**Kick-off: weed-rolling robot**

Our college's field group wants to turn weedy ground into something like a lawn without blades or herbicide. We need a small tracked robot that tows a garden roller over the weeds again and again. We build one this year, as a prototype that students will rearrange with hand tools.

Targets:
- The roller weighs 16 kg and presses a strip at least 340 mm wide. Tall stems are laid over before it arrives, and soil must not build up on it.
- It climbs dry banks of 10 degrees and wet grass of 5 degrees, and passes lumps 20 mm high.
- It never exceeds 0.5 m/s, and runs two hours on a charge.
- It works strips forward and back, and moves over to the next strip under its own power.
- It is at most 600 mm wide for garden gates, 1,400 mm long for our van, and 40 kg. Two people lift it with the roller hanging free.
- It finds weeds itself, and can also be driven with a wireless game controller.
- It stops and holds on the bank when the stop button is struck, the radio link drops or the power fails.
- No finger may be drawn in where a track passes under the frame.
- It works outdoors in showers, dust and seeds, and in full sun at 30 °C. The battery must stay below 60 °C.

It must carry our vision computer: a 65 x 56 mm board with four holes on 58 x 49 mm, a 5 V supply and a 40-pin header. We need to reach it without tools.

Cost matters moderately: this is a mid-priced prototype. We have an ordinary prototype workshop for metal, plastics and electronics. Outside suppliers offer casting, forming, moulding, printing, welding, machining and coating.

## Design

**1. Grip sets the limit**

My first estimate is 30 kg in all, but with the tracks as sized below the pieces add up to about 35 kg, and I use that. With rolling drag taken as a tenth of the weight:

- Dry bank of 10 degrees: 35 x 9.81 x (0.174 + 0.1) = 94 N.
- Wet grass at 5 degrees: 35 x 9.81 x (0.087 + 0.1) = 64 N.

About 18 kg rests on the tracks. At an assumed friction of 0.6 dry and 0.4 wet, they grip with about 105 N and 70 N. On these guesses that is barely enough, so nothing else may take weight off the tracks.

**2. A roller that follows but cannot jackknife**

A roller held rigidly in the frame would lift the tracks on every hump. A single drawbar with an upright pivot would steer better, but it folds up in reverse, and half of all work is in reverse. I choose two arms that hinge about a cross axis only, 15 degrees each way.

The drum is 310 mm across and 420 mm wide, with 20 mm shoulders, so 380 mm lies flat on the ground. Its axis and the hitch are both 155 mm up, which keeps the arms level. The walls give most of the mass: the 3 mm shell weighs π x 307 x 3 x 360 mm³ x 7.85 g/cm³ = 8.2 kg, and each end about 2.2 kg. A steel ring of 0.40 kg inside each end makes up the 16 kg with axle, arms and scraper. Water would do so too, but a full drum would slide on a 10-degree bank and, when lifted, overload the arms. The closed drum breathes through a threaded neck in its right end while it is welded and coated. A screw plug with strong threadlocker then shuts the neck for good, so that nobody fills the drum. A scraper stands about 3 mm off the shell.

When the robot is lifted, the roller hangs: 16 x 9.81 x 0.49 m = 77 N m, and I design for 78.
- A pin in each arm's tail, 35 mm from the pivot, runs in a slotted steel plate and carries 39 / 0.035 = 1.1 kN.
- The 22 x 1.5 mm arm sees about 95 MPa at its pivot hole.
- A block ties each tow rail to the inner rail below. At the tow rail's rear sunk hole the bending is 80 N x 0.635 m = 51 N m, or about 90 MPa, roughly half the yield.

**3. Laying the stems over**

An 89 mm drain pipe rolls ahead of the drum. Fixed to the frame, it would carry the robot on any lump. Its axle therefore floats 37 mm upward in slotted hangers, and only its own 1.0 kg rests on the ground.

The pipe stands 160 mm behind the sprocket. At the sharp foot of a 10-degree bank the ground there rises 160 x tan 10° = 28 mm, and the rest of the float is for pads that sink in. A 114 mm pipe has room for only 29 mm under the arms; 40 mm further back, it would take load off the sprocket end on banks steeper than about 8 degrees.

**4. Tracks from standard chain**

A moulded belt needs a large tool and comes in one length. I use 08B roller chain with lugs, 72 pitches a side, carrying 36 rubber pads bonded to tapped steel plates. Two screws hold each pad, so a worn one can be replaced singly.

- The 19-tooth sprocket has a pitch radius of 6.35 / sin(180°/19) = 38.6 mm.
- The idler moves 14 mm forward for wear and 30 mm back to release the track.
- Two acetal road wheels and a 6 mm steel guide carry the lower run.

**5. Motors inside the track loops**

Each motor is rated at 1.6 N m. Coupled directly to the sprocket, two would pull 2 x 1.6 / 0.0386 = 83 N, short of 94 N, and the robot would run at 0.86 m/s. A 14:28 chain outboard cures both:

- Rated torque is 1.6 x 2 x 0.95 = 3.0 N m, or 78 N a track and 156 N in all. The current limit allows 4.8 N m.
- Top speed is 106 rpm x 241 mm = 0.43 m/s.

The motor slides 3 mm to set this chain and carries no track load. The drive shaft runs in two self-aligning 2201 bearings, because housings on two separate thin plates never line up perfectly. A spring-applied brake on each motor gives about 4.2 N m at the sprocket. Together they hold 218 N, against 60 N of slope pull at 10 degrees.

**6. A frame that students can move about**

Slotted 20 mm aluminium profile takes M5 nuts anywhere. Two 500 mm cross bars lie on four rails, and 2 mm stainless plates hang from the rails on both sides of each track. The pads pass 5 mm under the bars. Guards in each bar's lower slot follow the pads' crown at 3 mm, so the wedge is filled over each pad.

**7. Electronics in sun and rain**

One box sits on the bars. It holds a 22.2 V, 10 Ah pack, a drive board and the vision computer, under an opaque white lid with four catches. The camera looks forward from the front bar.

- At 90 W the pack lasts 222 / 90 = 2.5 h.
- Sun and electronics bring about 25 W. Fan air (1.3 W/K) and walls (0.6 W/K) carry it off at a rise of 13 K.
- Hoods open downward over foam filters.
- The stop button faces up on a pod that stands on the middle bar, so the bar takes the blow. The button puts the motor bridges to sleep, shorts the motors and closes the brakes.
- Motor and camera leads enter through split glands in the floor. No cable crosses a moving joint, and each kind of plug on the drive board fits only its own kind of socket.

**Making one robot**

- Profiles: sawn; rails, risers and tow rails are also drilled.
- Side plates, guides, hitch plates and scraper: laser-cut, and bent where needed.
- Shafts, wheels, bushes and housings: turned. Sprocket and idler teeth are milled.
- Drum: rolled shell and two spun ends on one former, with a ring laser-cut from 8 mm plate welded into each end; all welded to a through axle, then powder-coated.
- Arms: bent tube, the rear end pressed flat.
- Box, camera housing, covers, guards and catches: printed in PA12, which needs no tools. Box and camera housing are painted to close their pores.
- Lid: formed from white polycarbonate sheet, with 4 degrees of draft.
- Pads: moulded onto their plates. One simple mould serves 72 pads, yet it is a large outlay for one robot.
- Bought: motors, chains, bearings, brackets, pack, computer, camera, switches, glands and fan.

**Assembly and service**

1. Slide slot nuts and guards into the profiles.
2. Screw rails and housings to the side plates, and pads to the chains.
3. Stand guide, motor, shaft and wheels on the outer plate. Lay the track round them with the idler back, then close with the inner plate.
4. Tension the track; fit drive chain and cover.
5. Join both units with the cross bars.
6. Add posts with the pipe between them, then risers and tow rails.
7. Fit one arm, slide in the drum, then fit the other arm and the scraper.
8. Mount camera and box, lay cables, strap in the pack and close the lid.

**Check against the brief**

- Roller 16 kg: met, about 16.0 kg with arms and scraper. Strip: met, 380 mm against 340.
- Stems and soil: pipe and scraper fitted; to be tested. In reverse the drum leads, so each strip must be rolled forward first.
- Banks: not shown, as 94 of 105 N dry and 64 of 70 N wet rest on guessed friction and drag. Both must be measured, and the tracks loaded more if they fall short. At a sharp foot of 10 degrees the pipe uses 28 of its 37 mm of float, and its hangers, which end 36 mm up, clear the ground too.
- Lumps of 20 mm: clearance met on firm ground, where the side plates clear 22 mm and the pipe floats 37 mm; missed on soft soil, where the pads sink in and use up the 2 mm to spare. They must be thicker by the depth a loaded sample sinks, which has to be measured first, and the frame higher. Pulling the drum over a hard edge takes 150 N x tan 29.4° = 85 N from rest, more than the wet grip and four fifths of the dry; the tracks need more load or the drum a larger diameter.
- Speed: not shown. It is 0.43 m/s on the level, but 0.49 m/s with the pack freshly charged to 25.2 V, too near the limit for the motors' tolerance, and downhill the roller pushes. The drive board must be set to keep it below 0.5 m/s by the encoders, braking through its bridges; to be tested. Running time: met by calculation, 2.5 h against 2.
- Strips forward and back: provided for, as the arms cannot fold; to be tested. Moving to the next strip: missed. The tracks' turning couple is about 52 N x 0.38 m = 20 N m, while dragging the drum sideways takes several times as much. It shunts over in curves of an estimated 13 m radius on firm ground, and in dragging grass runs almost straight. To face another way, the roller is lifted round by hand. This is the price of arms that cannot jackknife. The hitch must get an upright pivot, held and turned by an actuator; its force and weight have to be worked out.
- Width: met, 516 of 600 mm, over the chain covers. Length: met, 1,222 mm, or 1,236 mm with the idlers fully forward, of 1,400.
- Mass: met, about 35 of 40 kg as the pieces add up. Lifting with the roller hanging: strength met by calculation, with the tow rails at half their yield; the balance point lies behind the posts, so handholds must be worked out.
- Weed finding and hand control: hardware provided; to be tested.
- Holding on the bank: met by calculation, with 218 N of brake and 105 N of dry grip against 60 N. Stopping by button, lost radio link or lost power: provided for in circuit and software; to be tested. With power off, the robot must be carried, not pushed.
- Fingers under the frame: missed. The guards leave 3 mm over the pads, but the gaps between pads close from 20 to 6 mm just before the bars and can carry a finger in. The track ends need covers.
- Showers, dust and seeds: to be tested. Battery: about 55 °C estimated, 12 K above the air in the box; to be tested. The fan stops with the main switch, so it is parked in shade. Shade cannot be counted on, and a clear lid would let the sun onto the pack, so the lid is opaque white. A parked pack is still to be measured in the sun.
- Computer and tool-free access: met, bosses on 58 x 49 mm and hand catches. Rearranging with hand tools: met for everything held in slots.
- Cost: not costed; to be priced before release, pad mould included.

**Open points**

None of these changes is in the model yet.
- Its release waits for: steered hitch, pad height, track-end covers, track load or drum size, handholds.

design.py (build123d, millimetres) builds the pieces and their assembly, and ends with product, the parts list, where each made piece names the folder of its shop programs. Its other words: bodies: what moves as one, the first standing still; joins: how the copies of a body hold; joints: a tree, each at 0 in the pose drawn; holds_by: the pair that keeps a setting, or hand, or load; stops: copies that meet at the end of a range; couples: gears, screws, belts and cables; rolls: how it runs on the floor; cables: drawn only; order: each copy with the way it comes from, and how far; show: about six seconds of the product at work; along: threaded on before the wire is fixed; in_place: wound, tied or threaded where it sits; yearly: how many are made in a year; spec: the ratings, loads, sizes and flows of such a product; drives: what moves each axis. Part 1 of 4:

FILE: design.py
"""Tracked weeding robot that tows a garden roller. x across (+x is the robot's left), y rearward, z up."""
import functools
import math

from build123d import *


UP = (Align.CENTER, Align.CENTER, Align.MIN)
DOWN = (Align.CENTER, Align.CENTER, Align.MAX)
X, Y, Z = Vector(1, 0, 0), Vector(0, 1, 0), Vector(0, 0, 1)
SIDES = {1: "left", -1: "right"}
LEAD, EDGE = 0.5, 0.3  # lead-in chamfers of bores and shaft ends, and of thin sleeves
PITCH = {3: 0.5, 4: 0.7, 5: 0.8, 6: 1}  # ISO metric coarse threads
CLEAR = {3: 3.4, 4: 4.5, 5: 5.5, 6: 6.6}  # their clearance holes
SLIP, STEEL_PRESS, KNURL_PRESS, PLASTIC_PRESS = 0.02, 0.01, 0.05, 0.08  # fits on the diameter: a sliding seat, and press fits
M5_WASHER, M6_WASHER, LARGE_WASHER, NYLON_WASHER = (5.3, 10, 1), (6.4, 12, 1.6), (6.4, 18, 1.6), (2.7, 6, 0.5)  # bore, outside, thickness
CLINCH = {4: (5.4, 7.9, 2), 5: (6.4, 8.7, 2)}  # self-clinching nuts by their thread: hole, body, height

# Slotted profile 20 x 20, slot 6, for M5 hammer nuts
PROFILE, PROFILE_R, CORE_D = 20, 1, 4.2
SLOT_W, SLOT_LIP, SLOT_ROOM, SLOT_DEEP, SLOT_FLOOR = 6.2, 1.6, 11.5, 6, 5.9
HALF = PROFILE / 2
SLOT_HALF = [(HALF, SLOT_W / 2), (HALF - SLOT_LIP, SLOT_W / 2), (HALF - SLOT_LIP, SLOT_ROOM / 2), (HALF - SLOT_DEEP + (SLOT_ROOM - SLOT_FLOOR) / 2, SLOT_ROOM / 2),
             (HALF - SLOT_DEEP, SLOT_FLOOR / 2)]

# Frame
WIDTH = 500
RAIL_TOP = 125
RAIL_FRONT = -20
OUTER_RAIL_L, INNER_RAIL_L = 470, 365
BAR_Y = (10, 265)  # front and middle cross bar
RISER_L, RISER_HOLES, SINK_D = 150, (20, 110), 10.5
TOW_X, TOW_L = 147, 220
TOW_BLOCK_L, TOW_HOLES, TAIL_HOLES, TOW_THREAD, TOW_DRILL = 70, (10, 60), (20, 50), 12, 15  # a block ties each tow rail to the inner rail under it
POST_L, POST_FOOT = 250, 85  # their feet end with the lower brackets
BRACKET_W, BRACKET_T, BRACKET_RIB, BRACKET_FOOT_HOLE = 17, 3, 2, 13
RAIL_Z, BAR_Z, TOW_Z = RAIL_TOP - HALF, RAIL_TOP + HALF, RAIL_TOP + PROFILE + HALF
BAR_TOP = RAIL_TOP + PROFILE
POST_X, POST_Y = WIDTH / 2 - HALF, RAIL_FRONT + OUTER_RAIL_L + HALF
TOW_FRONT = BAR_Y[1] + HALF

# Track chain: ISO 606 08B-1, riveted endless, a wide K1 lug on each side of every outer link
TRACK_CHAIN = dict(pitch=12.7, roller=8.51, between=7.75, inner=11.3, pin=4.45, pin_l=17, high=11.8, plate=1.5, tooth=7.2)
TRACK_TEETH, TRACK_LINKS, TRACK_WHEEL_D, LINK_PLAY = 19, 72, 82, 0.06
LUG_RISE, LUG_L, LUG_SPAN, LUG_HOLES, LUG_HOLE_D = 8.9, 20, 42, 25.4, 4.5
TRACK_R = TRACK_CHAIN["pitch"] / 2 / math.sin(math.pi / TRACK_TEETH)
TRACK_CENTRES = (TRACK_LINKS - TRACK_TEETH) * TRACK_CHAIN["pitch"] / 2

# Track unit; sizes across it count outward from the chain's middle
TRACK_X, AXLE_Z, IDLER_Y = 190, 60, -37
DRIVE_Y = IDLER_Y + TRACK_CENTRES
PAD_W, PAD_L, PAD_TOP_L, PAD_EDGE, PAD_CHAMFER = 68, 23.4, 19.5, 5, 0.75
PAD_H = AXLE_Z - TRACK_R - LUG_RISE
PAD_PLATE, PAD_PLATE_R, PAD_POCKET = (52, 10, 3), 2, 5  # the rubber is vulcanised onto a tapped steel plate
PLATE_T, PLATE_BEND_R = 2, 2
PLATE_OUT = WIDTH / 2 - PROFILE - TRACK_X
PLATE_IN = PLATE_OUT - PLATE_T
INNER_RAIL_X = TRACK_X - PLATE_OUT - HALF
PLATE_FOOT, PLATE_REAR, PLATE_TAIL, PLATE_TAIL_H, PLATE_R = 22, 300, 349, 30, 8
PLATE_SCREWS = (-8, 115, 225, 282)  # they are driven from outside, through the rails
TAKE_UP, SLACKEN = 14, 30  # the idler goes forward for 3 % of wear, and back to let the track over the teeth
BLOCK, BLOCK_FRONT, BLOCK_BACK, BLOCK_THREAD, BLOCK_DRILL = 12, 17, 6, 9, 11
NOSE_H, NOSE_ROOT, TAB_L = 20, -58, 14  # the nose is bent out into a tab for the tension stud
NOSE_Y = IDLER_Y - TAKE_UP - BLOCK_FRONT - PLATE_BEND_R
STUD_L, STUD_IN = 40, 7.5
NIP_GAP, NIP_PLAY, NIP_HEAD = 3, 0.2, (9.5, 2)  # a guard in each cross bar's lower slot follows the pads' crown too closely for a finger

# Idlers and road wheels, each on two sealed bearings 6900
WHEEL_BEARING = (10, 22, 6, 13.8)  # bore, outside, width, inner ring
WHEEL_W, WHEEL_BORE, IDLER_HUB_D = 26, 19, 34
ROAD_Y, ROAD_D, ROAD_FLANGE_D, ROAD_TREAD = (45, 145), 28, 36, 18
ROAD_Z = AXLE_Z - TRACK_R + TRACK_CHAIN["high"] / 2 + ROAD_D / 2
AXLE_D, AXLE_THREAD, AXLE_DRILL = 13, 14, 17
SHOULDER_L = PLATE_IN - WHEEL_W / 2
SLEEVE_BORE, SLEEVE_FOOT_D, SLEEVE_FOOT_L, AXLE_SHORT = 10.2, 18, 5, 0.5  # the axle ends short, so its screws clamp shoulder, inner rings, spacer and sleeve
BEARING_SPACER_L, RING_PLAY = WHEEL_W - 2 * WHEEL_BEARING[2], 0.1  # the spacer keeps that load off the balls
AXLE_L, WHEEL_SEAT_L = 2 * PLATE_IN - AXLE_SHORT, WHEEL_BEARING[2] + RING_PLAY

# Drive shaft in two sealed self-aligning bearings 2201, with keys DIN 6885 A 5 x 5 x 16 and 4 x 4 x 10
SHAFT_BEARING, SHAFT_PLAY = (12, 32, 14, 17.4), 0.3  # end play at each outer ring
HOUSING_D, HOUSING_L, HOUSING_BORE, HOUSING_PCD, PILOT_D, PILOT_L, PILOT_HOLE = 50, 16, 22, 41, 26, 1.8, 26.3
HOUSING_THREAD, HOUSING_DRILL = 10, 12
HOUSING_FACE = PLATE_IN - HOUSING_L
SEAT_D, COLLAR_D, SHAFT_ENDS, JOURNAL_END = 14, 17, (-37, 62), 37
SPROCKET_HUB_D, SPROCKET_HUB_END = 30, 21
KEY, KEY_L, KEY_AT, KEY_SUNK, KEY_RISE, KEY_SCREW_AT = 5, 16, 10, 3, 2.3, 13
NOSE_KEY, NOSE_KEY_L, NOSE_KEY_AT, NOSE_KEY_SUNK, NOSE_KEY_RISE = 4, 10, 55, 2.5, 1.8

# Short sealed gear motor, with the face and shaft of the usual 56 mm planetary ones; its gearbox, brake and encoder, and the 04C-1 chain to the drive shaft
GEARBOX_D, GEARBOX_L, CAN_D, CAN_L, BRAKE_D, BRAKE_L, CAP_D, CAP_L = 56, 50, 52, 74, 44, 14, 36, 6
MOTOR_SHAFT_D, MOTOR_SHAFT_L, MOTOR_FLAT_L, FLAT_DEEP, MOTOR_BOSS_D, MOTOR_BOSS_H, MOTOR_PCD, MOTOR_DEEP = 12, 32, 25, 1, 32, 4, 44, 10
MOTOR_HOLES, CORD_GRIP_D, CORD_GRIP_L = PolarLocations(MOTOR_PCD / 2, 4).local_locations, 13, 8
SPACER_L, SPACER_BORE = 6, MOTOR_BOSS_D + 0.1
MOTOR_FACE = PLATE_IN - SPACER_L
MOTOR_SLIDE, MOTOR_SHAFT_HOLE, MOTOR_HOLE = 3, 14, 57  # the motor slides to set its chain, and comes out through the inner plate
DRIVE_CHAIN = dict(pitch=6.35, roller=3.3, between=3.1, inner=4.8, pin=2.31, pin_l=7.9, high=6, plate=0.76, tooth=2.8)
PINION_TEETH, CHAIN_WHEEL_TEETH, DRIVE_LINKS, DRIVE_CENTRES = 14, 28, 48, 84.55
PINION_HUB_D, CHAIN_WHEEL_HUB_D, CHAIN_HUB_L, CHAIN_SCREW_AT, CHAIN_PLANE = 20, 28, 13.5, 8.5, 48
MOTOR_Y = DRIVE_Y - DRIVE_CENTRES
COVER_R, COVER_H, COVER_WALL, COVER_EDGE_R, EAR_OUT, EAR_D, EAR_T = 36, 28, 2, 8, 42, 12, 3.5
COVER_SCREWS = (MOTOR_Y - EAR_OUT, DRIVE_Y + EAR_OUT)

# Track guide: a steel plate round the motor, between the links, on which the rollers of both runs ride; its spacers also tie the side plates
GUIDE_Y, GUIDE_L, GUIDE_T, GUIDE_R, GUIDE_PLAY, GUIDE_HOLE = 210, 92, 6, 10, 0.5, 58
GUIDE_H = 2 * (TRACK_R - GUIDE_PLAY) - TRACK_CHAIN["roller"]
GUIDE_TIES = [(GUIDE_Y + way * 36, AXLE_Z - way * 23) for way in (1, -1)]
TIE_FLATS, TIE_L, TIE_THREAD, TIE_STUD_L = 8, PLATE_IN - GUIDE_T / 2, 12, 25

# Grey roller: drain pipe VU75 on two sealed bearings 6000
PIPE_BEARING = (10, 26, 8, 15.1)
PIPE_D, PIPE_WALL = 89, 3
PIPE_Y, PIPE_Z = POST_Y, PIPE_D / 2
PIPE_RISE = 37  # it lies on the ground by its own weight, and floats up 28 at the foot of a 10-degree bank and more where pads sink in, so the tracks keep their load
HANGER_L, HANGER_T, HANGER_FOOT, HANGER_SCREWS = 109, 8, 36, (105, 135)  # a slotted bar on each post's inner face; foot and screws count from the ground
HANGER_SLOT_W, HANGER_SLOT_R, PIPE_FLATS, PIPE_FLAT_L, FLOAT_PLAY = 8.4, 2.2, 8, 7.5, 0.5  # the axle's flats slide in the slots, and its shoulders keep it between the hangers
PIPE_SHOULDER, PIPE_PLAY = POST_X - HALF - HANGER_T - FLOAT_PLAY, 1.5  # the bearings slide on the axle as the pipe grows in the sun
PIPE_AXLE_END, PIPE_END = PIPE_SHOULDER + PIPE_FLAT_L, PIPE_SHOULDER - BEARING_SPACER_L - PIPE_PLAY
PLUG_L, PLUG_LIP, PLUG_BORE, PLUG_SEAT = 14, 2, 22, 84
PIPE_JOURNAL_L = 35

# Hitch and arms. Both arms are bolted to the tow rails and lock the drum in yaw: the robot rolls a strip forward and back, and shunts over to the next in curves of some 13 m radius on firm ground
PIVOT_Y, HITCH_SWING, HITCH_SCREW = 480, 15, 55
ARM_D, ARM_WALL, ARM_X, ARM_TAIL = 22, 1.5, 175, 60
CRANK_Y, CRANK, CRANK_ANGLE, CRANK_R = 588, 53, 30, 50
ARM_FLAT_L, ARM_PAST, ARM_PIVOT_D = 36, 18, 12.2
ARM_CAP_D, ARM_CAP_T, ARM_CAP_L = 20.5, 1.5, 15  # a plug shuts the tube
SWING_R, SWING_D, SWING_NOSE, SWING_PLAY, SWING_THREAD, SWING_DRILL = 35, 10, 4.5, 0.2, 16, 19  # a pin in the arm's tail runs in a slot, which ends the swing both ways
HITCH_T, HITCH_R, HITCH_HALF = 5, 6, [(13, HALF), (-28, 20), (-44, 20), (-66, HALF)]  # the slotted plate, from the pivot
HITCH_X = TOW_X + HALF + HITCH_T
PIVOT_D, PIVOT_L, PIVOT_FLANGE_D, PIVOT_FLANGE_T, PIVOT_BORE = 12, 26, 18, 1.5, 6.2  # M6, so that the profile keeps its core
HITCH_SINK_D = 13.5  # for ISO 10642 M6

# Drum: a rolled shell between two spun ends with round shoulders; its walls, axle and weights give the roller about 16 kg
DRUM_D, DRUM_W, DRUM_Y, DRUM_WALL, DRUM_SEAM = 2 * TOW_Z, 420, 970, 3, 0.4
END_DEEP, END_R, END_HOLE = 30, 20, 18.3
END_FACE, SHELL_W = DRUM_W / 2, DRUM_W - 2 * END_DEEP
DRUM_AXLE_D, DRUM_SHOULDER, JOURNAL_D, DRUM_AXLE_OUT = 18, 6, 12, 34  # from the drum's face
BUSH_D, BUSH_FLANGE_D, BUSH_BORE, BUSH_NECK_L, DRUM_FLOAT = 16, 24, 12.4, 7, 1
BARB_D, BARB_AT, BARB_LEAD, BUSH_TIP_D = 16.6, 3.3, 3, 15.4
BUSH_FLANGE_L = ARM_X + CRANK - ARM_WALL - END_FACE - DRUM_SHOULDER - DRUM_FLOAT
DRUM_WASHER = (13, 24, 2.5)
WASHER_AT = DRUM_SHOULDER + BUSH_FLANGE_L + BUSH_NECK_L + 2 * DRUM_FLOAT
CLIP, CLIP_GROOVE_W = (9, 18.5, 1.1), 1.15  # E-clip DIN 6799 9: groove, outside, thickness
CLIP_AT = WASHER_AT + DRUM_WASHER[2]
DRUM_WEIGHT = (30, 95, 8)  # a steel ring inside each end: bore, outside, thickness
FILLER_AT, FILLER_THREAD, FILLER_PITCH, FILLER_D, FILLER_L, FILLER_FLANGE_D, FILLER_FLANGE_T, FILLER_HOLE = 105, 24, 1.5, 38, 16, 44, 3, 38.5  # filler neck: it only vents the drum for welding and coating, and is then shut for good
FILLER_SINK_D, FILLER_SUNK, FILLER_SEAL = 31, 5, (24.3, 29, 2)  # the plug is sunk, to pass the arm
SCRAPER_Y, SCRAPER_L, SCRAPER_W, SCRAPER_LIP, SCRAPER_T, SCRAPER_BEND_R, SCRAPER_GAP = 793, 480, 40, 18, 3, 3, 3
SCRAPER_SLIDE, TUBE_SLEEVE_D, TUBE_SLEEVE_HOLE = 5, 9, 9.2  # slots set the gap, and sleeves keep the bolts from crushing the arms

# Electronics box; sizes count from the middle of its underside
BOX_Y, BEARER_X, BEARER_W, BEARER_T, BEARER_SLOT, BEARER_SLOT_Y = 143, 60, 22, 4, (10, 4.5), -113
BOX_Z = BAR_TOP + BEARER_T
BOX_W, BOX_L, BOX_H, BOX_R, BOX_WALL, BOX_DRAFT = 144, 198, 80, 7, 2.5, 2
RIM_W, RIM_L, RIM_H, RIM_R = 160, 214, 10, 12
GASKET_IN, GASKET_W, GASKET_T, GROOVE_DEEP, RIM_LAND = 2, 4.5, 4, 2.75, 12  # the foam is squeezed by a third
LIP_T, LIP_H, LIP_L = 1.5, 4, 60  # four lips place the lid
LID_H, LID_TOP, LID_WALL, LID_INSET, LID_DRAFT, LID_R, LID_EDGE_R, LID_FOOT_R = 34, 2, 1.9, 9.5, 4, 10, 5, 3  # inset and radii are those of its inside; the sheet thins from 3 as it is drawn
CATCH_X, CATCH_Y, CATCH_Z, CATCH_W, CATCH_SWING = 78, 78, BOX_H - 14.5, 12, 90  # its pin lies inside the lid's edge, so the gasket pulls it shut, past centre
CATCH_T, CATCH_TOE, CATCH_TAB, CATCH_PLAY, KNUCKLE_R, CATCH_PIN = 3, 4, 10, 0.3, 2.8, (2, 20)
INSERT_D, INSERT_L, INSERT_BOSS_D = 5, 4, 11  # heat-set inserts M4
FLOOR_SCREW_Y = 72
PANEL_Z, SWITCH_X, SWITCH_HOLE = 40, -53, 20  # main switch in the rear wall
STOP_AT, STOP_HOLE, STOP_WALL = (-16, 139), 16.2, 4  # the stop button faces up, clear of the lid, where a hand strikes it from above
POD_W, POD_H, POD_EDGE_R = 38, 40, 2  # its pod is part of the box, and hands the blow on to the middle cross bar
STOP_SEAL, CHARGE_SEAL, SEAL_SQUEEZED = (16, 20, 1), (12, 16, 1), 0.8  # under the collars of stop button and charge socket
FAN_X, OUTLET_Y, AIR_D, AIR_SLOT, AIR_PITCH = 30, -40, 36, 4.5, 6  # a fan in the rear wall blows over computer and battery, and the air leaves by the right wall
FAN_W, FAN_T, FAN_R, FAN_HOLES, FAN_HOLE_D, FAN_BORE, FAN_HUB, FAN_STRUT, FAN_BLADES = 40, 10, 3.5, 32, 3.5, 37.4, 21, (4, 2), 7  # axial fan 40 x 10
FAN_PLAY, FAN_PIN_L, HOOK_W, HOOK_T, HOOK_BARB, HOOK_NOSE = 0.2, 4, 10, 1.5, 0.6, 2  # two pins place it, and two hooks hold it
MAT_W, MAT_T, HOOD_DEEP, HOOD_WALL, HOOD_R = 42, 5, 17, 2, 8  # a hood and a filter mat keep rain and seeds out of each opening
CHARGE_Y, CHARGE_THREAD, CHARGE_L = 48, 12, 18  # a capped socket for the charger in the right wall
GLANDS = {"motor": (25, 29, (-30, 76)), "camera": (16, 19, (-9, 46))}  # thread, flats and place; they split, and take leads with their plugs on
GLAND_PLAY, GLAND_THREAD_L, LEAD_CIRCLE = 0.2, 9, 5.5
MOTOR_LEADS, CAMERA_LEAD = ((2.8, 0), (2.8, -60), (4, 60)), 4.5  # plus, minus, and the cable of encoder and brake: diameter and angle in the gland
BUNDLE_D, BUNDLE = 7, ((1.4, -1.5), (-1.4, -1.5), (0, 1.5))  # the same three side by side, as they leave a motor
LEAD_CLIP_X, LEAD_CLIP_W, LEAD_CLIP_T, LEAD_CLIP_HOLE, LEAD_CLIP_END, LEAD_BEND = 30, 10, 1.2, 11.5, 16.5, 15  # a P-clip holds the left motor's leads up under the floor
BATTERY, BATTERY_AT, RIB_H, RIB_W, RIB_PITCH, FENCE_H, FENCE_T = (76, 112, 68), (26, -34), 4, 10, 72, 16, 2
STRAP_W, STRAP_T = 16, 1.5
BOARD, BOARD_AT, BOARD_HOLES, BOARD_HOLE_D = (50, 128, 1.6), (-42, -28), (42, 59), 3.2  # drive board
COMPUTER, COMPUTER_AT, COMPUTER_HOLES, COMPUTER_HOLE_D = (65, 56, 1.6), (35, 57), (58, 49), 2.75  # computer
HEADER_Y, USB_AT, USB_SHELL, USB_GRIP = -24.5, (-33, 4, 5.1), (12, 4.5, 12), (16, 8, 28)  # its USB-A socket faces the open bay
HEADER_PITCH, HEADER_COLUMNS = 2.54, 20  # the 40-pin header of the Raspberry Pi HAT standard, pin 1 at the end away from the USB socket
HEADER_LEADS = (("red", 4), ("black", 6), ("green", 10), ("white", 8))  # its pins for the drive board's 5 V, ground, TX and RX: each TX meets an RX
BOSS_D, BOSS_H, PILOT_LARGE, PILOT_SMALL = 7, 9, 2.3, 1.75
BOARD_Z = BOX_WALL + BOSS_H
SOCKETS = {"battery": (-8, -57), "switch": (10, -57), "charge": (20, -42), "stop": (19, -27), "computer": (20, -13), "left motor": (12, 57), "right motor": (-12, 57),
           "left encoder": (20, 23.5), "right encoder": (-20, 23.5), "fan": (11, 4)}  # the plugs on the drive board
POLE_PITCH = {"battery": 5, "switch": 7.92, "motor": 3.96, "charge": 2.5, "stop": 5, "fan": 2}  # XT30, JST VH of three and two ways, XH of two and three, and PH: no lead fits another's socket
PLUG_AT, PLUG = (-42, -16, 62), (21, 30, 10)  # the battery's plug

# Camera housing; sizes count from the middle of the front cross bar's upper front edge
CAMERA_W, CAMERA_DEEP, CAMERA_LOW, CAMERA_HIGH, CAMERA_R, CAMERA_EDGE_R, CAMERA_WALL, CAMERA_BACK_T = 28, 22, -3, 53, 6, 3, 2.5, 2.5
LENS_Z, LENS_D, LENS_HOLE, WINDOW_D, WINDOW_T = 41, 8, 9, 12, 1
CAMERA_GASKET_T, CAMERA_GAP, CAMERA_RIM = 2, 1.4, (1.2, 3.5)  # foam between shell and back, round a rim that places the shell
MODULE, MODULE_Z, MODULE_DEEP, MODULE_HOLES_Z, CAMERA_BOSS_D, CAMERA_PILOT_L = (21, 44, 1.2), 25, 11, (9.5, 32), 5.5, 7.5  # camera board
CAMERA_SOCKET, CAMERA_PLUG, CAMERA_PLUG_OUT = (9, 4, 2.5), (8, 3, 5), 3
CAMERA_CABLE_Z, CABLE_BUSH_D, CABLE_BUSH_HOLE = 21, 13, 10  # the plug passes the hole, and a bush then seals and grips the cable
CAMERA_FOOT, CAMERA_SCREW_X, CAMERA_RIB_T, CAMERA_RIB_H = (26, 18, 6), 5.5, 2, 34  # its ribbed foot

# Game controller, lying on the lid
GAMEPAD_AT, GAMEPAD_H, LOBE_X, LOBE_R, WAIST, GRIP_END, GRIP_R, STICK_AT = (-6, 132), 36, 46, 28, 50, (57, -34), 16, (23, -19)


def at(origin, z_dir=Z, x_dir=None):
    """A place with its z axis along z_dir."""
    return Location(Plane(origin, x_dir=x_dir or (X if abs(Vector(z_dir).X) < 0.5 else Y), z_dir=z_dir))


def tapped_hole(d, thread, drill):
    """The room of a blind tapped hole, down from z = 0."""
    core = (d - PITCH[d]) / 2
    with BuildPart() as hole:
        with BuildSketch(Plane.XZ):
            Polygon((0, 0), (0, -drill - core * math.tan(math.radians(31))), (core, -drill), (core, -thread), (d / 2, -thread), (d / 2, 0), align=None)
        revolve(axis=Axis.Z)
    return hole.part


def circles(part, d, *levels):
    """The round edges of diameter d that lie at these heights."""
    return [e for e in part.edges().filter_by(GeomType.CIRCLE) if abs(e.radius - d / 2) < 1e-3 and any(abs(e.arc_center.Z - z) < 1e-3 for z in levels)]


# ---------------------------------------------------------------- frame

@functools.cache
def profile_section():
    with BuildSketch() as section:
        RectangleRounded(PROFILE, PROFILE, PROFILE_R)
        with PolarLocations(0, 4):
            Polygon(*SLOT_HALF, *[(x, -y) for x, y in SLOT_HALF[::-1]], align=None, mode=Mode.SUBTRACT)
        Circle(CORE_D / 2, mode=Mode.SUBTRACT)
    return section.sketch


def profile(length):
    with BuildPart() as bar:
        extrude(profile_section(), amount=length)
    return bar.part


def make_cross_bar():
    return profile(WIDTH)


def sunk_profile(length, places):
    """M5 screws go through it from +y, their heads sunk onto its core."""
    with BuildPart() as bar:
        extrude(profile_section(), amount=length)
        with Locations(*[at((0, HALF, z), Y) for z in places]):
            CounterBoreHole(CLEAR[5] / 2, SINK_D / 2, SLOT_DEEP)
    return bar.part


PLATE_HOLES = [y - RAIL_FRONT for y in PLATE_SCREWS]
INNER_RAIL_HOLES = [TOW_FRONT - RAIL_FRONT + behind for behind in TAIL_HOLES]


def make_outer_rail():
    return sunk_profile(OUTER_RAIL_L, PLATE_HOLES)


def inner_rail(way):
    """The tow block's screws come from +y, the side plate's from way * x."""
    with BuildPart() as rail:
        add(sunk_profile(INNER_RAIL_L, INNER_RAIL_HOLES))
        with Locations(*[at((way * HALF, 0, z), X * way) for z in PLATE_HOLES]):
            CounterBoreHole(CLEAR[5] / 2, SINK_D / 2, SLOT_DEEP)
    return rail.part


def make_left_inner_rail():
    return inner_rail(-1)


def make_right_inner_rail():
    return inner_rail(1)


def make_post():
    return profile(POST_L)


def make_riser():
    return sunk_profile(RISER_L, RISER_HOLES)


def make_tow_rail():
    with BuildPart() as rail:
        add(sunk_profile(TOW_L, TOW_HOLES))
        with Locations(*[at((HALF, 0, PIVOT_Y - TOW_FRONT - ahead), X) for ahead in (0, HITCH_SCREW)]):
            Hole(CLEAR[6] / 2)
    return rail.part


TOW_BLOCK_HOLES = [at((way * (TOW_X - INNER_RAIL_X) / 2, y - TOW_BLOCK_L / 2, way * HALF), Z * way) for way, holes in ((1, TOW_HOLES), (-1, TAIL_HOLES)) for y in holes]


def make_tow_block():
    with BuildPart() as block:
        Box(PROFILE, TOW_BLOCK_L, PROFILE)
        with Locations(*TOW_BLOCK_HOLES):
            add(tapped_hole(5, TOW_THREAD, TOW_DRILL), mode=Mode.SUBTRACT)
    return block.part


def make_corner_bracket():
    with BuildPart() as bracket:
        with BuildSketch(Plane.XZ):
            Polygon((0, 0), (PROFILE, 0), (PROFILE, BRACKET_T), (BRACKET_T, PROFILE), (0, PROFILE), align=None)
        extrude(amount=BRACKET_W / 2, both=True)
        with Locations((BRACKET_T, 0, BRACKET_T)):
            Box(PROFILE, BRACKET_W - 2 * BRACKET_RIB, PROFILE, align=(Align.MIN, Align.CENTER, Align.MIN), mode=Mode.SUBTRACT)
        with Locations((BRACKET_FOOT_HOLE, 0, 0), at((0, 0, HALF), X)):
            Cylinder(CLEAR[5] / 2, BRACKET_T, align=UP, mode=Mode.SUBTRACT)
    return bracket.part


# ---------------------------------------------------------------- tracks

def pitch_radius(chain, teeth):
    return chain["pitch"] / 2 / math.sin(math.pi / teeth)


def chain_links(chain, links, teeth, far_teeth, centres):
    """Each link's place, y outward. The first sprocket stands at the origin with a roller on +x, the second at x = -centres."""
    r1, r2, pitch = pitch_radius(chain, teeth), pitch_radius(chain, far_teeth), chain["pitch"]
    lean = math.asin((r1 - r2) / centres)
    wrap, run = teeth * (0.25 + lean / 2 / math.pi), centres * math.cos(lean) / pitch
    pins = []
    for k in range(links // 2 + 1):
        if k <= wrap:
            pins.append(Vector(r1, 0).rotate(Axis.Z, k * 360 / teeth))
        elif k < wrap + run:
            pins.append(Vector((k - wrap) * -pitch, r1).rotate(Axis.Z, math.degrees(lean)))
        else:
            pins.append(Vector(-centres, 0) + Vector(-r2, 0).rotate(Axis.Z, (k - links / 2) * 360 / far_teeth))
    pins += [Vector(p.X, -p.Y) for p in pins[-2::-1]]
    return [Location((p + q) / 2, (0, 0, math.degrees(math.atan2(p.Y - q.Y, p.X - q.X)))) for p, q in zip(pins, pins[1:])]


TRACK_PATH = chain_links(TRACK_CHAIN, TRACK_LINKS, TRACK_TEETH, TRACK_TEETH, TRACK_CENTRES)
DRIVE_PATH = chain_links(DRIVE_CHAIN, DRIVE_LINKS, CHAIN_WHEEL_TEETH, PINION_TEETH, DRIVE_CENTRES)


def inner_link(chain):
    with BuildPart() as link:
        with BuildSketch():
            SlotCenterToCenter(chain["pitch"], chain["high"])
        extrude(amount=chain["inner"] / 2, both=True)
        Box(3 * chain["pitch"], chain["high"], chain["between"], mode=Mode.SUBTRACT)
        with GridLocations(chain["pitch"], 0, 2, 1):
            Cylinder(chain["roller"] / 2, chain["between"])
            Hole(chain["pin"] / 2 + LINK_PLAY)
    return link.part.solid()


def outer_link(chain, lugs):
    inside = chain["inner"] / 2 + LINK_PLAY
    with BuildPart() as link:
        with BuildSketch(Plane.XY.offset(inside)):
            SlotCenterToCenter(chain["pitch"], chain["high"])
            if lugs:
                Rectangle(chain["pitch"], LUG_RISE, align=(Align.CENTER, Align.MIN))
        extrude(amount=chain["plate"])
        if lugs:
            with Locations((0, LUG_RISE, inside)):
                Box(LUG_L, chain["plate"], LUG_SPAN / 2 - inside, align=(Align.CENTER, Align.MAX, Align.MIN))
            with Locations(at((0, LUG_RISE, LUG_HOLES / 2), Y)):
                Hole(LUG_HOLE_D / 2)
        mirror(about=Plane.XY)
        with GridLocations(chain["pitch"], 0, 2, 1):
            Cylinder(chain["pin"] / 2, chain["pin_l"])
    return link.part.solid()


def roller_chain(chain, path, lugs=False):
    links = inner_link(chain), outer_link(chain, lugs)
    return Part(Compound([links[k % 2].moved(place) for k, place in enumerate(path)]).wrapped)


def make_track_chain():
    return roller_chain(TRACK_CHAIN, TRACK_PATH, lugs=True)


def make_drive_chain():
    return roller_chain(DRIVE_CHAIN, DRIVE_PATH)


def pad_plate_sketch():
    with BuildSketch() as flat:
        RectangleRounded(*PAD_PLATE[:2], PAD_PLATE_R)
    return flat.sketch


PAD_HOLES = GridLocations(LUG_HOLES, 0, 2, 1).local_locations


def make_pad_plate():
    with BuildPart() as plate:
        extrude(pad_plate_sketch(), amount=PAD_PLATE[2])
        with Locations(*PAD_HOLES):
            Hole(4 / 2)  # M4
    return plate.part


def make_track_pad():
    """Crowned across the track (x); its back and its plate lie on z = 0."""
    with BuildPart() as pad:
        with BuildSketch(Plane.XZ):
            with BuildLine():
                Polyline((-PAD_W / 2, PAD_EDGE), (-PAD_W / 2, 0), (PAD_W / 2, 0), (PAD_W / 2, PAD_EDGE))
                ThreePointArc((PAD_W / 2, PAD_EDGE), (0, PAD_H), (-PAD_W / 2, PAD_EDGE))
            make_face()
        extrude(amount=PAD_L / 2, both=True)
        with BuildSketch(Plane.YZ):
            Polygon((-PAD_L / 2, 0), (PAD_L / 2, 0), (PAD_TOP_L / 2, PAD_H + 1), (-PAD_TOP_L / 2, PAD_H + 1), align=None)
        extrude(amount=PAD_W, both=True, mode=Mode.INTERSECT)
        chamfer(pad.faces().filter_by(GeomType.CYLINDER)[0].edges(), PAD_CHAMFER)
        extrude(pad_plate_sketch(), amount=PAD_PLATE[2], mode=Mode.SUBTRACT)
        with Locations(*PAD_HOLES):
            Cylinder(4 / 2, PAD_POCKET, align=UP, mode=Mode.SUBTRACT)  # room for the screws' tips
    return pad.part


def make_nip_guard():
    """Its T-rib hangs in the lower slot of a cross bar, whose underside is z = 0; the side plates keep it over the track."""
    sag = PAD_H - PAD_EDGE
    crown_r, wide = ((PAD_W / 2) ** 2 + sag ** 2) / (2 * sag), PLATE_IN - NIP_PLAY
    with BuildPart() as guard:
        with BuildSketch(Plane.XZ):
            with Locations((0, -NIP_PLAY)):
                Rectangle(2 * wide, PROFILE, align=(Align.CENTER, Align.MAX))
            with Locations((0, 2 * AXLE_Z - RAIL_TOP - crown_r)):
                Circle(crown_r + NIP_GAP, mode=Mode.SUBTRACT)
        extrude(amount=HALF, both=True)
        with BuildSketch(Plane.YZ):
            Rectangle(SLOT_W - 2 * NIP_PLAY, 2 * SLOT_LIP)
            with Locations((0, SLOT_LIP)):
                Rectangle(*NIP_HEAD, align=(Align.CENTER, Align.MIN))
        extrude(amount=wide, both=True)
    return guard.part


def tooth_gap(chain, teeth, reach):
    """One side of an ISO 606 tooth gap on +x: the seat's floor, where seat and flank meet, the flank's centre, and its end at radius reach."""
    seat, flank, r = 0.505 * chain["roller"] + 0.05, 0.12 * chain["roller"] * (teeth + 2), pitch_radius(chain, teeth)
    way = Vector(-1, 0).rotate(Axis.Z, 45 / teeth - 65)
    meet, centre = Vector(r, 0) + way * seat, Vector(r, 0) + way * (seat + flank)
    turn = math.atan2(centre.Y, centre.X) - math.acos((centre.length ** 2 + reach ** 2 - flank ** 2) / (2 * centre.length * reach))
    return Vector(r - seat, 0), meet, centre, Vector(reach, 0).rotate(Axis.Z, math.degrees(turn))


def tooth_gaps(chain, teeth, outside):
    floor, meet, centre, tip = tooth_gap(chain, teeth, outside / 2 + 0.1)
    with BuildSketch() as gap:
        with BuildLine():
            ThreePointArc(meet, floor, (meet.X, -meet.Y))
            for s in (1, -1):
                RadiusArc((meet.X, s * meet.Y), (tip.X, s * tip.Y), -s * (meet - centre).length)
            Polyline(tip, (outside / 2 + 1, tip.Y), (outside / 2 + 1, -tip.Y), (tip.X, -tip.Y))
        make_face()
    with BuildSketch() as gaps:
        with PolarLocations(0, teeth):
            add(gap.sketch)
    return gaps.sketch


def tooth_rim(chain, outside):
    """Half the section of a toothed rim, from the axis out; the teeth narrow to their tips."""
    half, taper, root = chain["tooth"] / 2, 0.1 * chain["pitch"], outside / 2 - 0.4 * chain["pitch"]
    return [(0, -half), (root, -half), (outside / 2, taper - half), (outside / 2, half - taper), (root, half), (0, half)]


def make_track_sprocket():
    back = -TRACK_CHAIN["tooth"] / 2
    with BuildPart() as sprocket:
        with BuildSketch(Plane.XZ):
            Polygon(*tooth_rim(TRACK_CHAIN, TRACK_WHEEL_D), align=None)
        revolve(axis=Axis.Z)
        Cylinder(SPROCKET_HUB_D / 2, SPROCKET_HUB_END, align=UP)
        Hole(SEAT_D / 2)
        chamfer(circles(sprocket.part, SEAT_D, back, SPROCKET_HUB_END) + circles(sprocket.part, SPROCKET_HUB_D, SPROCKET_HUB_END), LEAD)
        extrude(tooth_gaps(TRACK_CHAIN, TRACK_TEETH, TRACK_WHEEL_D), amount=TRACK_CHAIN["tooth"], both=True, mode=Mode.SUBTRACT)
        Box(SEAT_D / 2 + KEY_RISE, KEY, 3 * SPROCKET_HUB_END, align=(Align.MIN, Align.CENTER, Align.CENTER), mode=Mode.SUBTRACT)
        with Locations(at((0, 0, KEY_SCREW_AT), X)):
            Cylinder(4 / 2, SPROCKET_HUB_D, align=UP, mode=Mode.SUBTRACT)  # M4 set screw on the key
    return sprocket.part


def wheel_bore(press):
    """The room for two bearings 6900, each against a shoulder."""
    seat, wide = WHEEL_BEARING[1] - press, WHEEL_SEAT_L
    half = [(WHEEL_BORE / 2, WHEEL_W / 2 - wide), (seat / 2, WHEEL_W / 2 - wide), (seat / 2, WHEEL_W / 2 - LEAD), (seat / 2 + LEAD, WHEEL_W / 2), (0, WHEEL_W / 2)]
    with BuildPart() as bore:
        with BuildSketch(Plane.XZ):
            Polygon(*half, *[(r, -z) for r, z in half[::-1]], align=None)
        revolve(axis=Axis.Z)
    return bore.part


def make_idler():
    with BuildPart() as idler:
        with BuildSketch(Plane.XZ):
            Polygon(*tooth_rim(TRACK_CHAIN, TRACK_WHEEL_D), align=None)
        revolve(axis=Axis.Z)
        Cylinder(IDLER_HUB_D / 2, WHEEL_W)
        chamfer(circles(idler.part, IDLER_HUB_D, -WHEEL_W / 2, WHEEL_W / 2), LEAD)
        add(wheel_bore(STEEL_PRESS), mode=Mode.SUBTRACT)
        extrude(tooth_gaps(TRACK_CHAIN, TRACK_TEETH, TRACK_WHEEL_D), amount=TRACK_CHAIN["tooth"], both=True, mode=Mode.SUBTRACT)
    return idler.part


def make_road_wheel():
    with BuildPart() as wheel:
        Cylinder(ROAD_FLANGE_D / 2, WHEEL_W)
        chamfer(wheel.edges().filter_by(GeomType.CIRCLE), LEAD)
        Cylinder(ROAD_FLANGE_D, ROAD_TREAD, mode=Mode.SUBTRACT)
        Cylinder(ROAD_D / 2, ROAD_TREAD)  # the tread runs on the edges of the links
        add(wheel_bore(PLASTIC_PRESS), mode=Mode.SUBTRACT)
    return wheel.part


def make_wheel_axle():
    """With its sleeve it also spaces the side plates; z = 0 is the end with the shoulder."""
    length, seat = AXLE_L, WHEEL_BEARING[0] - SLIP
    with BuildPart() as axle:
        Cylinder(AXLE_D / 2, SHOULDER_L, align=UP)
        Cylinder(seat / 2, length, align=UP)
        chamfer(circles(axle.part, AXLE_D, 0) + circles(axle.part, seat, length), LEAD)
        with Locations(at((0, 0, 0), -Z), (0, 0, length)):
            add(tapped_hole(6, AXLE_THREAD, AXLE_DRILL), mode=Mode.SUBTRACT)
    return axle.part


def make_axle_sleeve():
    """Its foot, on z = 0, bridges the side plate's slot."""
    with BuildPart() as sleeve:
        Cylinder(SLEEVE_FOOT_D / 2, SLEEVE_FOOT_L, align=UP)
        Cylinder(AXLE_D / 2, SHOULDER_L, align=UP)
        Hole(SLEEVE_BORE / 2)
        chamfer(circles(sleeve.part, SLEEVE_BORE, 0, SHOULDER_L), EDGE)
    return sleeve.part


def make_bearing_spacer():
    with BuildPart() as spacer:
        Cylinder(AXLE_D / 2, BEARING_SPACER_L, align=UP)
        Hole(SLEEVE_BORE / 2)
        chamfer(circles(spacer.part, SLEEVE_BORE, 0, BEARING_SPACER_L), EDGE)
    return spacer.part


KEY_FLOOR, NOSE_KEY_FLOOR = SEAT_D / 2 - KEY_SUNK, SHAFT_BEARING[0] / 2 - NOSE_KEY_SUNK
KEYWAYS = ((KEY, KEY_L, KEY_AT, KEY_FLOOR), (NOSE_KEY, NOSE_KEY_L, NOSE_KEY_AT, NOSE_KEY_FLOOR))


def make_drive_shaft():
    journal, shoulder, back = SHAFT_BEARING[0], HOUSING_FACE, -TRACK_CHAIN["tooth"] / 2
    with BuildPart() as shaft:
        for d, low, high in ((journal - SLIP, *SHAFT_ENDS), (journal + STEEL_PRESS, SHAFT_ENDS[0], JOURNAL_END), (COLLAR_D, -shoulder, back), (SEAT_D - SLIP, back, shoulder)):
            with Locations((0, 0, low)):
                Cylinder(d / 2, high - low, align=UP)
        chamfer(circles(shaft.part, journal + STEEL_PRESS, SHAFT_ENDS[0]) + circles(shaft.part, journal - SLIP, SHAFT_ENDS[1]), LEAD)
        chamfer(circles(shaft.part, SEAT_D - SLIP, shoulder), EDGE)
        for wide, long, middle, floor in KEYWAYS:
            with BuildSketch(Plane.YZ.offset(floor)):
                with Locations((0, middle)):
                    SlotOverall(long, wide, rotation=90)
            extrude(amount=wide, mode=Mode.SUBTRACT)
    return shaft.part


def make_bearing_housing():
    """z = 0 is the open face, z = HOUSING_L lies on the side plate. The standing outer ring slides in its seat."""
    seat, wide = SHAFT_BEARING[1] + SLIP, SHAFT_BEARING[2] + SHAFT_PLAY
    with BuildPart() as housing:
        Cylinder(HOUSING_D / 2, HOUSING_L, align=UP)
        Cylinder(PILOT_D / 2, HOUSING_L + PILOT_L, align=UP)
        Hole(HOUSING_BORE / 2)
        Cylinder(seat / 2, wide, align=UP, mode=Mode.SUBTRACT)
        chamfer(circles(housing.part, seat, 0) + circles(housing.part, HOUSING_D, 0, HOUSING_L) + circles(housing.part, PILOT_D, HOUSING_L + PILOT_L), LEAD)
        with Locations((0, 0, HOUSING_L)):
            with PolarLocations(HOUSING_PCD / 2, 3):
                add(tapped_hole(4, HOUSING_THREAD, HOUSING_DRILL), mode=Mode.SUBTRACT)
    return housing.part


def plate_outline(nose):
    """A side plate's corners (y, z, radius), with its nose cut off at y = nose."""
    low, high = AXLE_Z - NOSE_H / 2, AXLE_Z + NOSE_H / 2
    return [(nose, high, 0), (nose, low, 0), (NOSE_ROOT, low, 0), (RAIL_FRONT, PLATE_FOOT, PLATE_R), (PLATE_TAIL - PLATE_FOOT, PLATE_FOOT, PLATE_R),
            (PLATE_TAIL, AXLE_Z - PLATE_TAIL_H / 2, PLATE_R), (PLATE_TAIL, AXLE_Z + PLATE_TAIL_H / 2, PLATE_R), (PLATE_REAR, RAIL_TOP, 0), (RAIL_FRONT, RAIL_TOP, 0),
            (RAIL_FRONT, RAIL_TOP - PROFILE, 0), (NOSE_ROOT, high, 0)]


def plate_holes(outer):
    """A side plate's holes (y, z, diameter)."""
    holes = [(y, RAIL_Z, CLINCH[5][0]) for y in PLATE_SCREWS] + [(y, ROAD_Z, CLEAR[6]) for y in ROAD_Y] + [(DRIVE_Y, AXLE_Z, PILOT_HOLE)] + [(*tie, CLEAR[5]) for tie in GUIDE_TIES]
    holes += [(DRIVE_Y + p.position.X, AXLE_Z + p.position.Y, CLEAR[4]) for p in PolarLocations(HOUSING_PCD / 2, 3).local_locations]
    return holes + [(y, AXLE_Z, CLINCH[4][0]) for y in COVER_SCREWS if outer]


def plate_slots(outer):
    """A side plate's slots (y, z, travel, width): the idler's and the motor's."""
    slots = [(IDLER_Y + (SLACKEN - TAKE_UP) / 2, AXLE_Z, TAKE_UP + SLACKEN, CLEAR[6]), (MOTOR_Y, AXLE_Z, MOTOR_SLIDE, MOTOR_SHAFT_HOLE if outer else MOTOR_HOLE)]
    return slots + [(MOTOR_Y + p.position.X, AXLE_Z + p.position.Y, MOTOR_SLIDE, CLEAR[5]) for p in MOTOR_HOLES if outer]


def bent_leg(thick, radius, reach):
    """The section of a right-angle bend and its leg. The sheet comes down the y axis, x = 0 to thick; the leg runs to x = reach under y = 0."""
    with BuildSketch() as leg:
        with Locations((thick + radius, radius)):
            Circle(radius + thick)
            Circle(radius, mode=Mode.SUBTRACT)
            Rectangle(2 * (radius + thick), 2 * (radius + thick), align=Align.MAX, mode=Mode.INTERSECT)
        with Locations((thick + radius, 0)):
            Rectangle(reach - thick - radius, thick, align=(Align.MIN, Align.MAX))
    return leg.sketch


def plate_sketch(outer, nose):
    corners = plate_outline(nose)
    with BuildSketch() as flat:
        Polygon(*[c[:2] for c in corners], align=None)
        fillet([v for v in flat.vertices() if any(r and math.dist((y, z), (v.X, v.Y)) < 1e-3 for y, z, r in corners)], PLATE_R)
        for y, z, d in plate_holes(outer):
            with Locations((y, z)):
                Circle(d / 2, mode=Mode.SUBTRACT)
        for y, z, travel, wide in plate_slots(outer):
            with Locations((y, z)):
                SlotCenterToCenter(travel, wide, mode=Mode.SUBTRACT)
    return flat.sketch


def side_plate(outer, way):
    """x = 0 is the face toward the track; the plate and its tab lie toward way * x."""
    with BuildPart() as plate:
        extrude(Plane.YZ * plate_sketch(outer, NOSE_Y + PLATE_BEND_R), amount=PLATE_T, dir=X)
        extrude(Pos(0, NOSE_Y, AXLE_Z) * bent_leg(PLATE_T, PLATE_BEND_R, PLATE_T + TAB_L), amount=NOSE_H / 2, both=True)
        with Locations(at((PLATE_T + BLOCK / 2, NOSE_Y, AXLE_Z), Y)):
            Hole(CLEAR[5] / 2, PLATE_T)
        if way < 0:
            mirror(about=Plane.YZ, mode=Mode.REPLACE)
    return plate.part


def make_left_outer_plate():
    return side_plate(True, 1)


def make_left_inner_plate():
    return side_plate(False, -1)


def make_right_outer_plate():
    return side_plate(True, -1)


def make_right_inner_plate():
    return side_plate(False, 1)


def make_tension_block():
    """The idler's bolt runs along z, the stud toward -x."""
    with BuildPart() as block:
        with Locations((-BLOCK_FRONT, 0, 0)):
            Box(BLOCK_FRONT + BLOCK_BACK, BLOCK, BLOCK, align=(Align.MIN, Align.CENTER, Align.MIN))
        fillet(block.edges().filter_by(Axis.Z).group_by(Axis.X)[-1], BLOCK / 4)
        Hole(CLEAR[6] / 2)
        with Locations(at((-BLOCK_FRONT, 0, BLOCK / 2), -X)):
            add(tapped_hole(5, BLOCK_THREAD, BLOCK_DRILL), mode=Mode.SUBTRACT)
    return block.part


def make_chain_cover():
    """Its open side lies on z = 0, the drive shaft at the origin, the motor toward -x."""
    middle = (-DRIVE_CENTRES / 2, 0)
    with BuildPart() as cover:
        with BuildSketch():
            with Locations(middle):
                SlotCenterToCenter(DRIVE_CENTRES, 2 * COVER_R)
        extrude(amount=COVER_H)
        fillet(cover.edges().group_by(Axis.Z)[-1], COVER_EDGE_R)
        with BuildSketch():
            with Locations(middle):
                SlotCenterToCenter(DRIVE_CENTRES + 2 * EAR_OUT, EAR_D)
        extrude(amount=EAR_T)
        with BuildPart(mode=Mode.SUBTRACT) as room:
            with BuildSketch():
                with Locations(middle):
                    SlotCenterToCenter(DRIVE_CENTRES, 2 * (COVER_R - COVER_WALL))
            extrude(amount=COVER_H - COVER_WALL)
            fillet(room.edges().group_by(Axis.Z)[-1], COVER_EDGE_R - COVER_WALL)
        with Locations(*[(y - DRIVE_Y, 0) for y in COVER_SCREWS]):
            Hole(CLEAR[4] / 2)
    return cover.part


def chain_sprocket(teeth, hub):
    outside = 2 * pitch_radius(DRIVE_CHAIN, teeth) + 0.45 * DRIVE_CHAIN["pitch"]
    with BuildPart() as sprocket:
        with BuildSketch(Plane.XZ):
            Polygon(*tooth_rim(DRIVE_CHAIN, outside), align=None)
        revolve(axis=Axis.Z)
        extrude(tooth_gaps(DRIVE_CHAIN, teeth, outside), amount=DRIVE_CHAIN["tooth"], both=True, mode=Mode.SUBTRACT)
        Cylinder(hub / 2, CHAIN_HUB_L, align=UP)
        Hole(MOTOR_SHAFT_D / 2)
        with Locations(at((0, 0, CHAIN_SCREW_AT), X)):
            Cylinder(4 / 2, hub, align=UP, mode=Mode.SUBTRACT)  # M4 set screw
    return sprocket.part


def make_motor_sprocket():
    return chain_sprocket(PINION_TEETH, PINION_HUB_D)


def make_chain_wheel():
    with BuildPart() as wheel:
        add(chain_sprocket(CHAIN_WHEEL_TEETH, CHAIN_WHEEL_HUB_D))
        Box(SHAFT_BEARING[0] / 2 + NOSE_KEY_RISE, NOSE_KEY, 3 * CHAIN_HUB_L, align=(Align.MIN, Align.CENTER, Align.CENTER), mode=Mode.SUBTRACT)
    return wheel.part


def make_motor_spacer():
    with BuildPart() as spacer:
        Cylinder(GEARBOX_D / 2, SPACER_L, align=UP)
        Hole(SPACER_BORE / 2)
        chamfer(circles(spacer.part, SPACER_BORE, 0), LEAD)
        with Locations(*MOTOR_HOLES):
            Hole(CLEAR[5] / 2)
    return spacer.part


def make_track_guide():
    """x runs rearward from its middle, y up."""
    with BuildPart() as guide:
        with BuildSketch():
            RectangleRounded(GUIDE_L, GUIDE_H, GUIDE_R)
            with Locations((MOTOR_Y - GUIDE_Y, 0)):
                SlotCenterToCenter(MOTOR_SLIDE, GUIDE_HOLE, mode=Mode.SUBTRACT)
            with Locations(*[(y - GUIDE_Y, z - AXLE_Z) for y, z in GUIDE_TIES]):
                Circle(CLEAR[5] / 2, mode=Mode.SUBTRACT)
        extrude(amount=GUIDE_T / 2, both=True)
    return guide.part

def make_gearbox():
    with BuildPart() as box:
        Cylinder(GEARBOX_D / 2, GEARBOX_L, align=DOWN)
        chamfer(box.edges().filter_by(GeomType.CIRCLE), 0.4)
        Cylinder(MOTOR_BOSS_D / 2, MOTOR_BOSS_H, align=UP)
        with Locations(*MOTOR_HOLES):
            Hole(5 / 2, MOTOR_DEEP)
        Hole(MOTOR_SHAFT_D / 2 + 0.1, MOTOR_DEEP)
    return box.part


def make_motor():
    with BuildPart() as motor:
        with Locations((0, 0, -GEARBOX_L)):
            Cylinder(CAN_D / 2, CAN_L, align=DOWN)
        fillet(motor.edges().group_by(Axis.Z)[0], 1.5)
    return motor.part


def make_motor_brake():
    """It is sealed to the motor's tail at z = 0. The encoder's cap shuts it, and all leads leave that through a cord grip."""
    with BuildPart() as brake:
        Cylinder(BRAKE_D / 2, BRAKE_L, align=UP)
        fillet(brake.edges().group_by(Axis.Z)[-1], 1.5)
        Cylinder(CAP_D / 2, BRAKE_L + CAP_L, align=UP)
        fillet(brake.edges().group_by(Axis.Z)[-1], 2)
        with Locations((0, 0, BRAKE_L + CAP_L)):
            add(hexagon(CORD_GRIP_D + 1, CORD_GRIP_L / 2))
            Cylinder(CORD_GRIP_D / 2, CORD_GRIP_L, align=UP)
        fillet(brake.edges().group_by(Axis.Z)[-1], 2)
    return brake.part


def make_motor_shaft():
    with BuildPart() as shaft:
        with Locations((0, 0, -MOTOR_DEEP)):
            Cylinder((MOTOR_SHAFT_D - SLIP) / 2, MOTOR_SHAFT_L + MOTOR_DEEP, align=UP)
        chamfer(shaft.edges().group_by(Axis.Z)[-1], 0.4)
        with Locations((MOTOR_SHAFT_D / 2 - FLAT_DEEP, 0, MOTOR_SHAFT_L - MOTOR_FLAT_L)):
            Box(MOTOR_SHAFT_D, MOTOR_SHAFT_D, MOTOR_FLAT_L, align=(Align.MIN, Align.CENTER, Align.MIN), mode=Mode.SUBTRACT)
    return shaft.part


# ---------------------------------------------------------------- grey roller

def make_pipe():
    with BuildPart() as pipe:
        Cylinder(PIPE_D / 2, 2 * (PIPE_END - PLUG_LIP))
        with Locations(*[at((0, 0, s * (PIPE_END - PLUG_LIP)), Z * s) for s in SIDES]):
            CounterBoreHole(PIPE_D / 2 - PIPE_WALL, PLUG_SEAT / 2, PLUG_L)
    return pipe.part


def make_pipe_plug():
    """z = 0 is its outer face."""
    seat, wide, spigot = PIPE_BEARING[1] - PLASTIC_PRESS, PIPE_BEARING[2], PLUG_SEAT + PLASTIC_PRESS
    with BuildPart() as plug:
        Cylinder(PIPE_D / 2, PLUG_LIP, align=DOWN)
        Cylinder(spigot / 2, PLUG_L, align=DOWN)
        CounterBoreHole(PLUG_BORE / 2, seat / 2, wide)
        chamfer(circles(plug.part, seat, 0) + circles(plug.part, PIPE_D, 0), LEAD)
        chamfer(circles(plug.part, spigot, -PLUG_L), 2 * LEAD)
    return plug.part


def make_pipe_axle():
    journal = PIPE_BEARING[0] - SLIP
    with BuildPart() as axle:
        Cylinder(journal / 2, 2 * PIPE_AXLE_END)
        Cylinder(PIPE_BEARING[0] / 2, 2 * (PIPE_AXLE_END - PIPE_JOURNAL_L))
        chamfer(circles(axle.part, journal, -PIPE_AXLE_END, PIPE_AXLE_END), LEAD)
        with Locations(*[at((way * PIPE_FLATS / 2, 0, s * PIPE_SHOULDER), Z * s, X * way) for s in SIDES for way in (1, -1)]):
            Box(journal, journal, PIPE_FLAT_L, align=(Align.MIN, Align.CENTER, Align.MIN), mode=Mode.SUBTRACT)
    return axle.part


HANGER_HOLES = [(z - PIPE_Z, 0) for z in HANGER_SCREWS]


def hanger_slot():
    with BuildSketch() as slot:
        with Locations((PIPE_RISE / 2, 0)):
            RectangleRounded(PIPE_RISE + PIPE_BEARING[0], HANGER_SLOT_W, HANGER_SLOT_R)
    return slot.sketch


def make_pipe_hanger():
    """It lies on the post at z = 0; x runs up from the axle's place on level ground."""
    with BuildPart() as hanger:
        with BuildSketch():
            with Locations((HANGER_FOOT + HANGER_L / 2 - PIPE_Z, 0)):
                SlotOverall(HANGER_L, PROFILE)
            add(hanger_slot(), mode=Mode.SUBTRACT)
        extrude(amount=HANGER_T)
        with Locations(*HANGER_HOLES):
            Hole(CLEAR[5] / 2)
    return hanger.part


# ---------------------------------------------------------------- hitch and drum

def hitch_plate_sketch():
    """The pivot lies at the origin, the slot toward -x."""
    reach = HITCH_SWING - math.degrees(SWING_PLAY / SWING_R)
    with BuildSketch() as flat:
        Polygon(*HITCH_HALF, *[(u, -v) for u, v in HITCH_HALF[::-1]], align=None)
        fillet(flat.vertices(), HITCH_R)
        with BuildLine(mode=Mode.PRIVATE) as swing:
            CenterArc((0, 0), SWING_R, 180 - reach, 2 * reach)
        SlotArc(swing.wire(), SWING_D + 2 * SWING_PLAY, mode=Mode.SUBTRACT)
        Circle(CLEAR[6] / 2, mode=Mode.SUBTRACT)
    return flat.sketch


def make_hitch_plate():
    with BuildPart() as plate:
        extrude(hitch_plate_sketch(), amount=HITCH_T)
        with Locations((-HITCH_SCREW, 0, HITCH_T)):
            CounterSinkHole(CLEAR[6] / 2, HITCH_SINK_D / 2, HITCH_T, 90)
    return plate.part


def make_swing_pin():
    """Its flange lies against the arm's inner side at z = 0; a bolt from outside holds it there."""
    tip = -PIVOT_FLANGE_T - SWING_NOSE
    with BuildPart() as pin:
        Cylinder(PIVOT_D / 2, ARM_D, align=UP)
        Cylinder(PIVOT_FLANGE_D / 2, PIVOT_FLANGE_T, align=DOWN)
        Cylinder(SWING_D / 2, -tip, align=DOWN)
        chamfer(circles(pin.part, PIVOT_D, ARM_D) + circles(pin.part, SWING_D, tip), EDGE)
        with Locations((0, 0, ARM_D)):
            add(tapped_hole(6, SWING_THREAD, SWING_DRILL), mode=Mode.SUBTRACT)
    return pin.part


def make_hitch_sleeve():
    with BuildPart() as sleeve:
        Cylinder(PIVOT_FLANGE_D / 2, PIVOT_FLANGE_T, align=UP)
        Cylinder(PIVOT_D / 2, PIVOT_L, align=UP)
        Hole(PIVOT_BORE / 2)
        chamfer(circles(sleeve.part, PIVOT_D, PIVOT_L) + circles(sleeve.part, PIVOT_BORE, 0, PIVOT_L), EDGE)
    return sleeve.part


ARM_END = DRUM_Y + ARM_PAST - PIVOT_Y
CRANK_FROM = CRANK_Y - PIVOT_Y
CRANK_TO = CRANK_FROM + CRANK / math.tan(math.radians(CRANK_ANGLE))


def make_arm():
    """A cranked tube from the pivot, at the origin, along y; its far end is pressed flat for the drum's bush."""
    flat_from, flat_w = ARM_END - ARM_FLAT_L, math.pi * (ARM_D - ARM_WALL) / 2 + ARM_WALL
    round_to = flat_from - 1.2 * ARM_D
    with BuildPart() as arm:
        with BuildLine() as path:
            FilletPolyline((0, -ARM_TAIL), (0, CRANK_FROM), (CRANK, CRANK_TO), (CRANK, round_to), radius=CRANK_R)
        with BuildSketch(Plane.XZ.offset(ARM_TAIL)):
            Circle(ARM_D / 2)
            Circle(ARM_D / 2 - ARM_WALL, mode=Mode.SUBTRACT)
        sweep(path=path.line)
        for wall, mode in ((0, Mode.ADD), (ARM_WALL, Mode.SUBTRACT)):
            for y, thick, wide in ((round_to, ARM_D - 0.2, ARM_D), (flat_from, 2 * ARM_WALL + (0.2 if wall else 0), flat_w)):
                with BuildSketch(Plane.XZ.offset(-y)):
                    with Locations((CRANK, 0)):
                        SlotOverall(wide - 2 * wall - 0.1 * (y == round_to), thick - 2 * wall, rotation=90)
            loft(ruled=True, mode=mode)
        with BuildSketch(Plane.XZ.offset(-flat_from)):
            with Locations((CRANK, 0)):
                SlotOverall(flat_w, 2 * ARM_WALL, rotation=90)
        extrude(amount=-ARM_FLAT_L)
        for d, place in (*[(ARM_PIVOT_D, at((0, y, 0), X)) for y in (0, -SWING_R)], (TUBE_SLEEVE_HOLE, at((CRANK, SCRAPER_Y - PIVOT_Y, 0))), (BUSH_D, at((CRANK, DRUM_Y - PIVOT_Y, 0), X))):
            with Locations(place):
                Cylinder(d / 2, 2 * ARM_D, mode=Mode.SUBTRACT)
    return arm.part


def make_arm_cap():
    """Its shank is knurled."""
    shank = ARM_D - 2 * ARM_WALL + KNURL_PRESS
    with BuildPart() as cap:
        Cylinder(ARM_CAP_D / 2, ARM_CAP_T, align=UP)
        Cylinder(shank / 2, ARM_CAP_L, align=DOWN)
        chamfer(circles(cap.part, ARM_CAP_D, ARM_CAP_T), LEAD)
        chamfer(circles(cap.part, shank, -ARM_CAP_L), 2 * LEAD)
    return cap.part


def make_tube_sleeve():
    with BuildPart() as sleeve:
        Cylinder(TUBE_SLEEVE_D / 2, ARM_D, align=UP)
        Hole(PIVOT_BORE / 2)
        chamfer(circles(sleeve.part, PIVOT_BORE, 0, ARM_D), EDGE)
    return sleeve.part


SCRAPER_EDGE = DRUM_Y - DRUM_D / 2 - SCRAPER_GAP - SCRAPER_Y


def make_scraper():
    """It lies under the arms, z = 0 and below, with its bolts on the x axis."""
    front = SCRAPER_EDGE - SCRAPER_W
    with BuildPart() as scraper:
        with BuildSketch(Plane((0, front + SCRAPER_T, 0), x_dir=-Z, z_dir=X)):
            add(bent_leg(SCRAPER_T, SCRAPER_BEND_R, SCRAPER_LIP))
            with Locations((0, SCRAPER_BEND_R)):
                Rectangle(SCRAPER_T, SCRAPER_W - SCRAPER_T - SCRAPER_BEND_R, align=Align.MIN)
        extrude(amount=SCRAPER_L / 2, both=True)
        with BuildSketch():
            with GridLocations(2 * (ARM_X + CRANK), 0, 2, 1):
                SlotCenterToCenter(SCRAPER_SLIDE, CLEAR[6], rotation=90)
        extrude(amount=-SCRAPER_T, mode=Mode.SUBTRACT)
    return scraper.part


def make_drum_shell():
    with BuildPart() as shell:
        Cylinder(DRUM_D / 2, SHELL_W)
        Hole(DRUM_D / 2 - DRUM_WALL)
        Box(DRUM_D, DRUM_SEAM, SHELL_W, align=(Align.MIN, Align.CENTER, Align.CENTER), mode=Mode.SUBTRACT)  # the butt seam, welded shut
    return shell.part
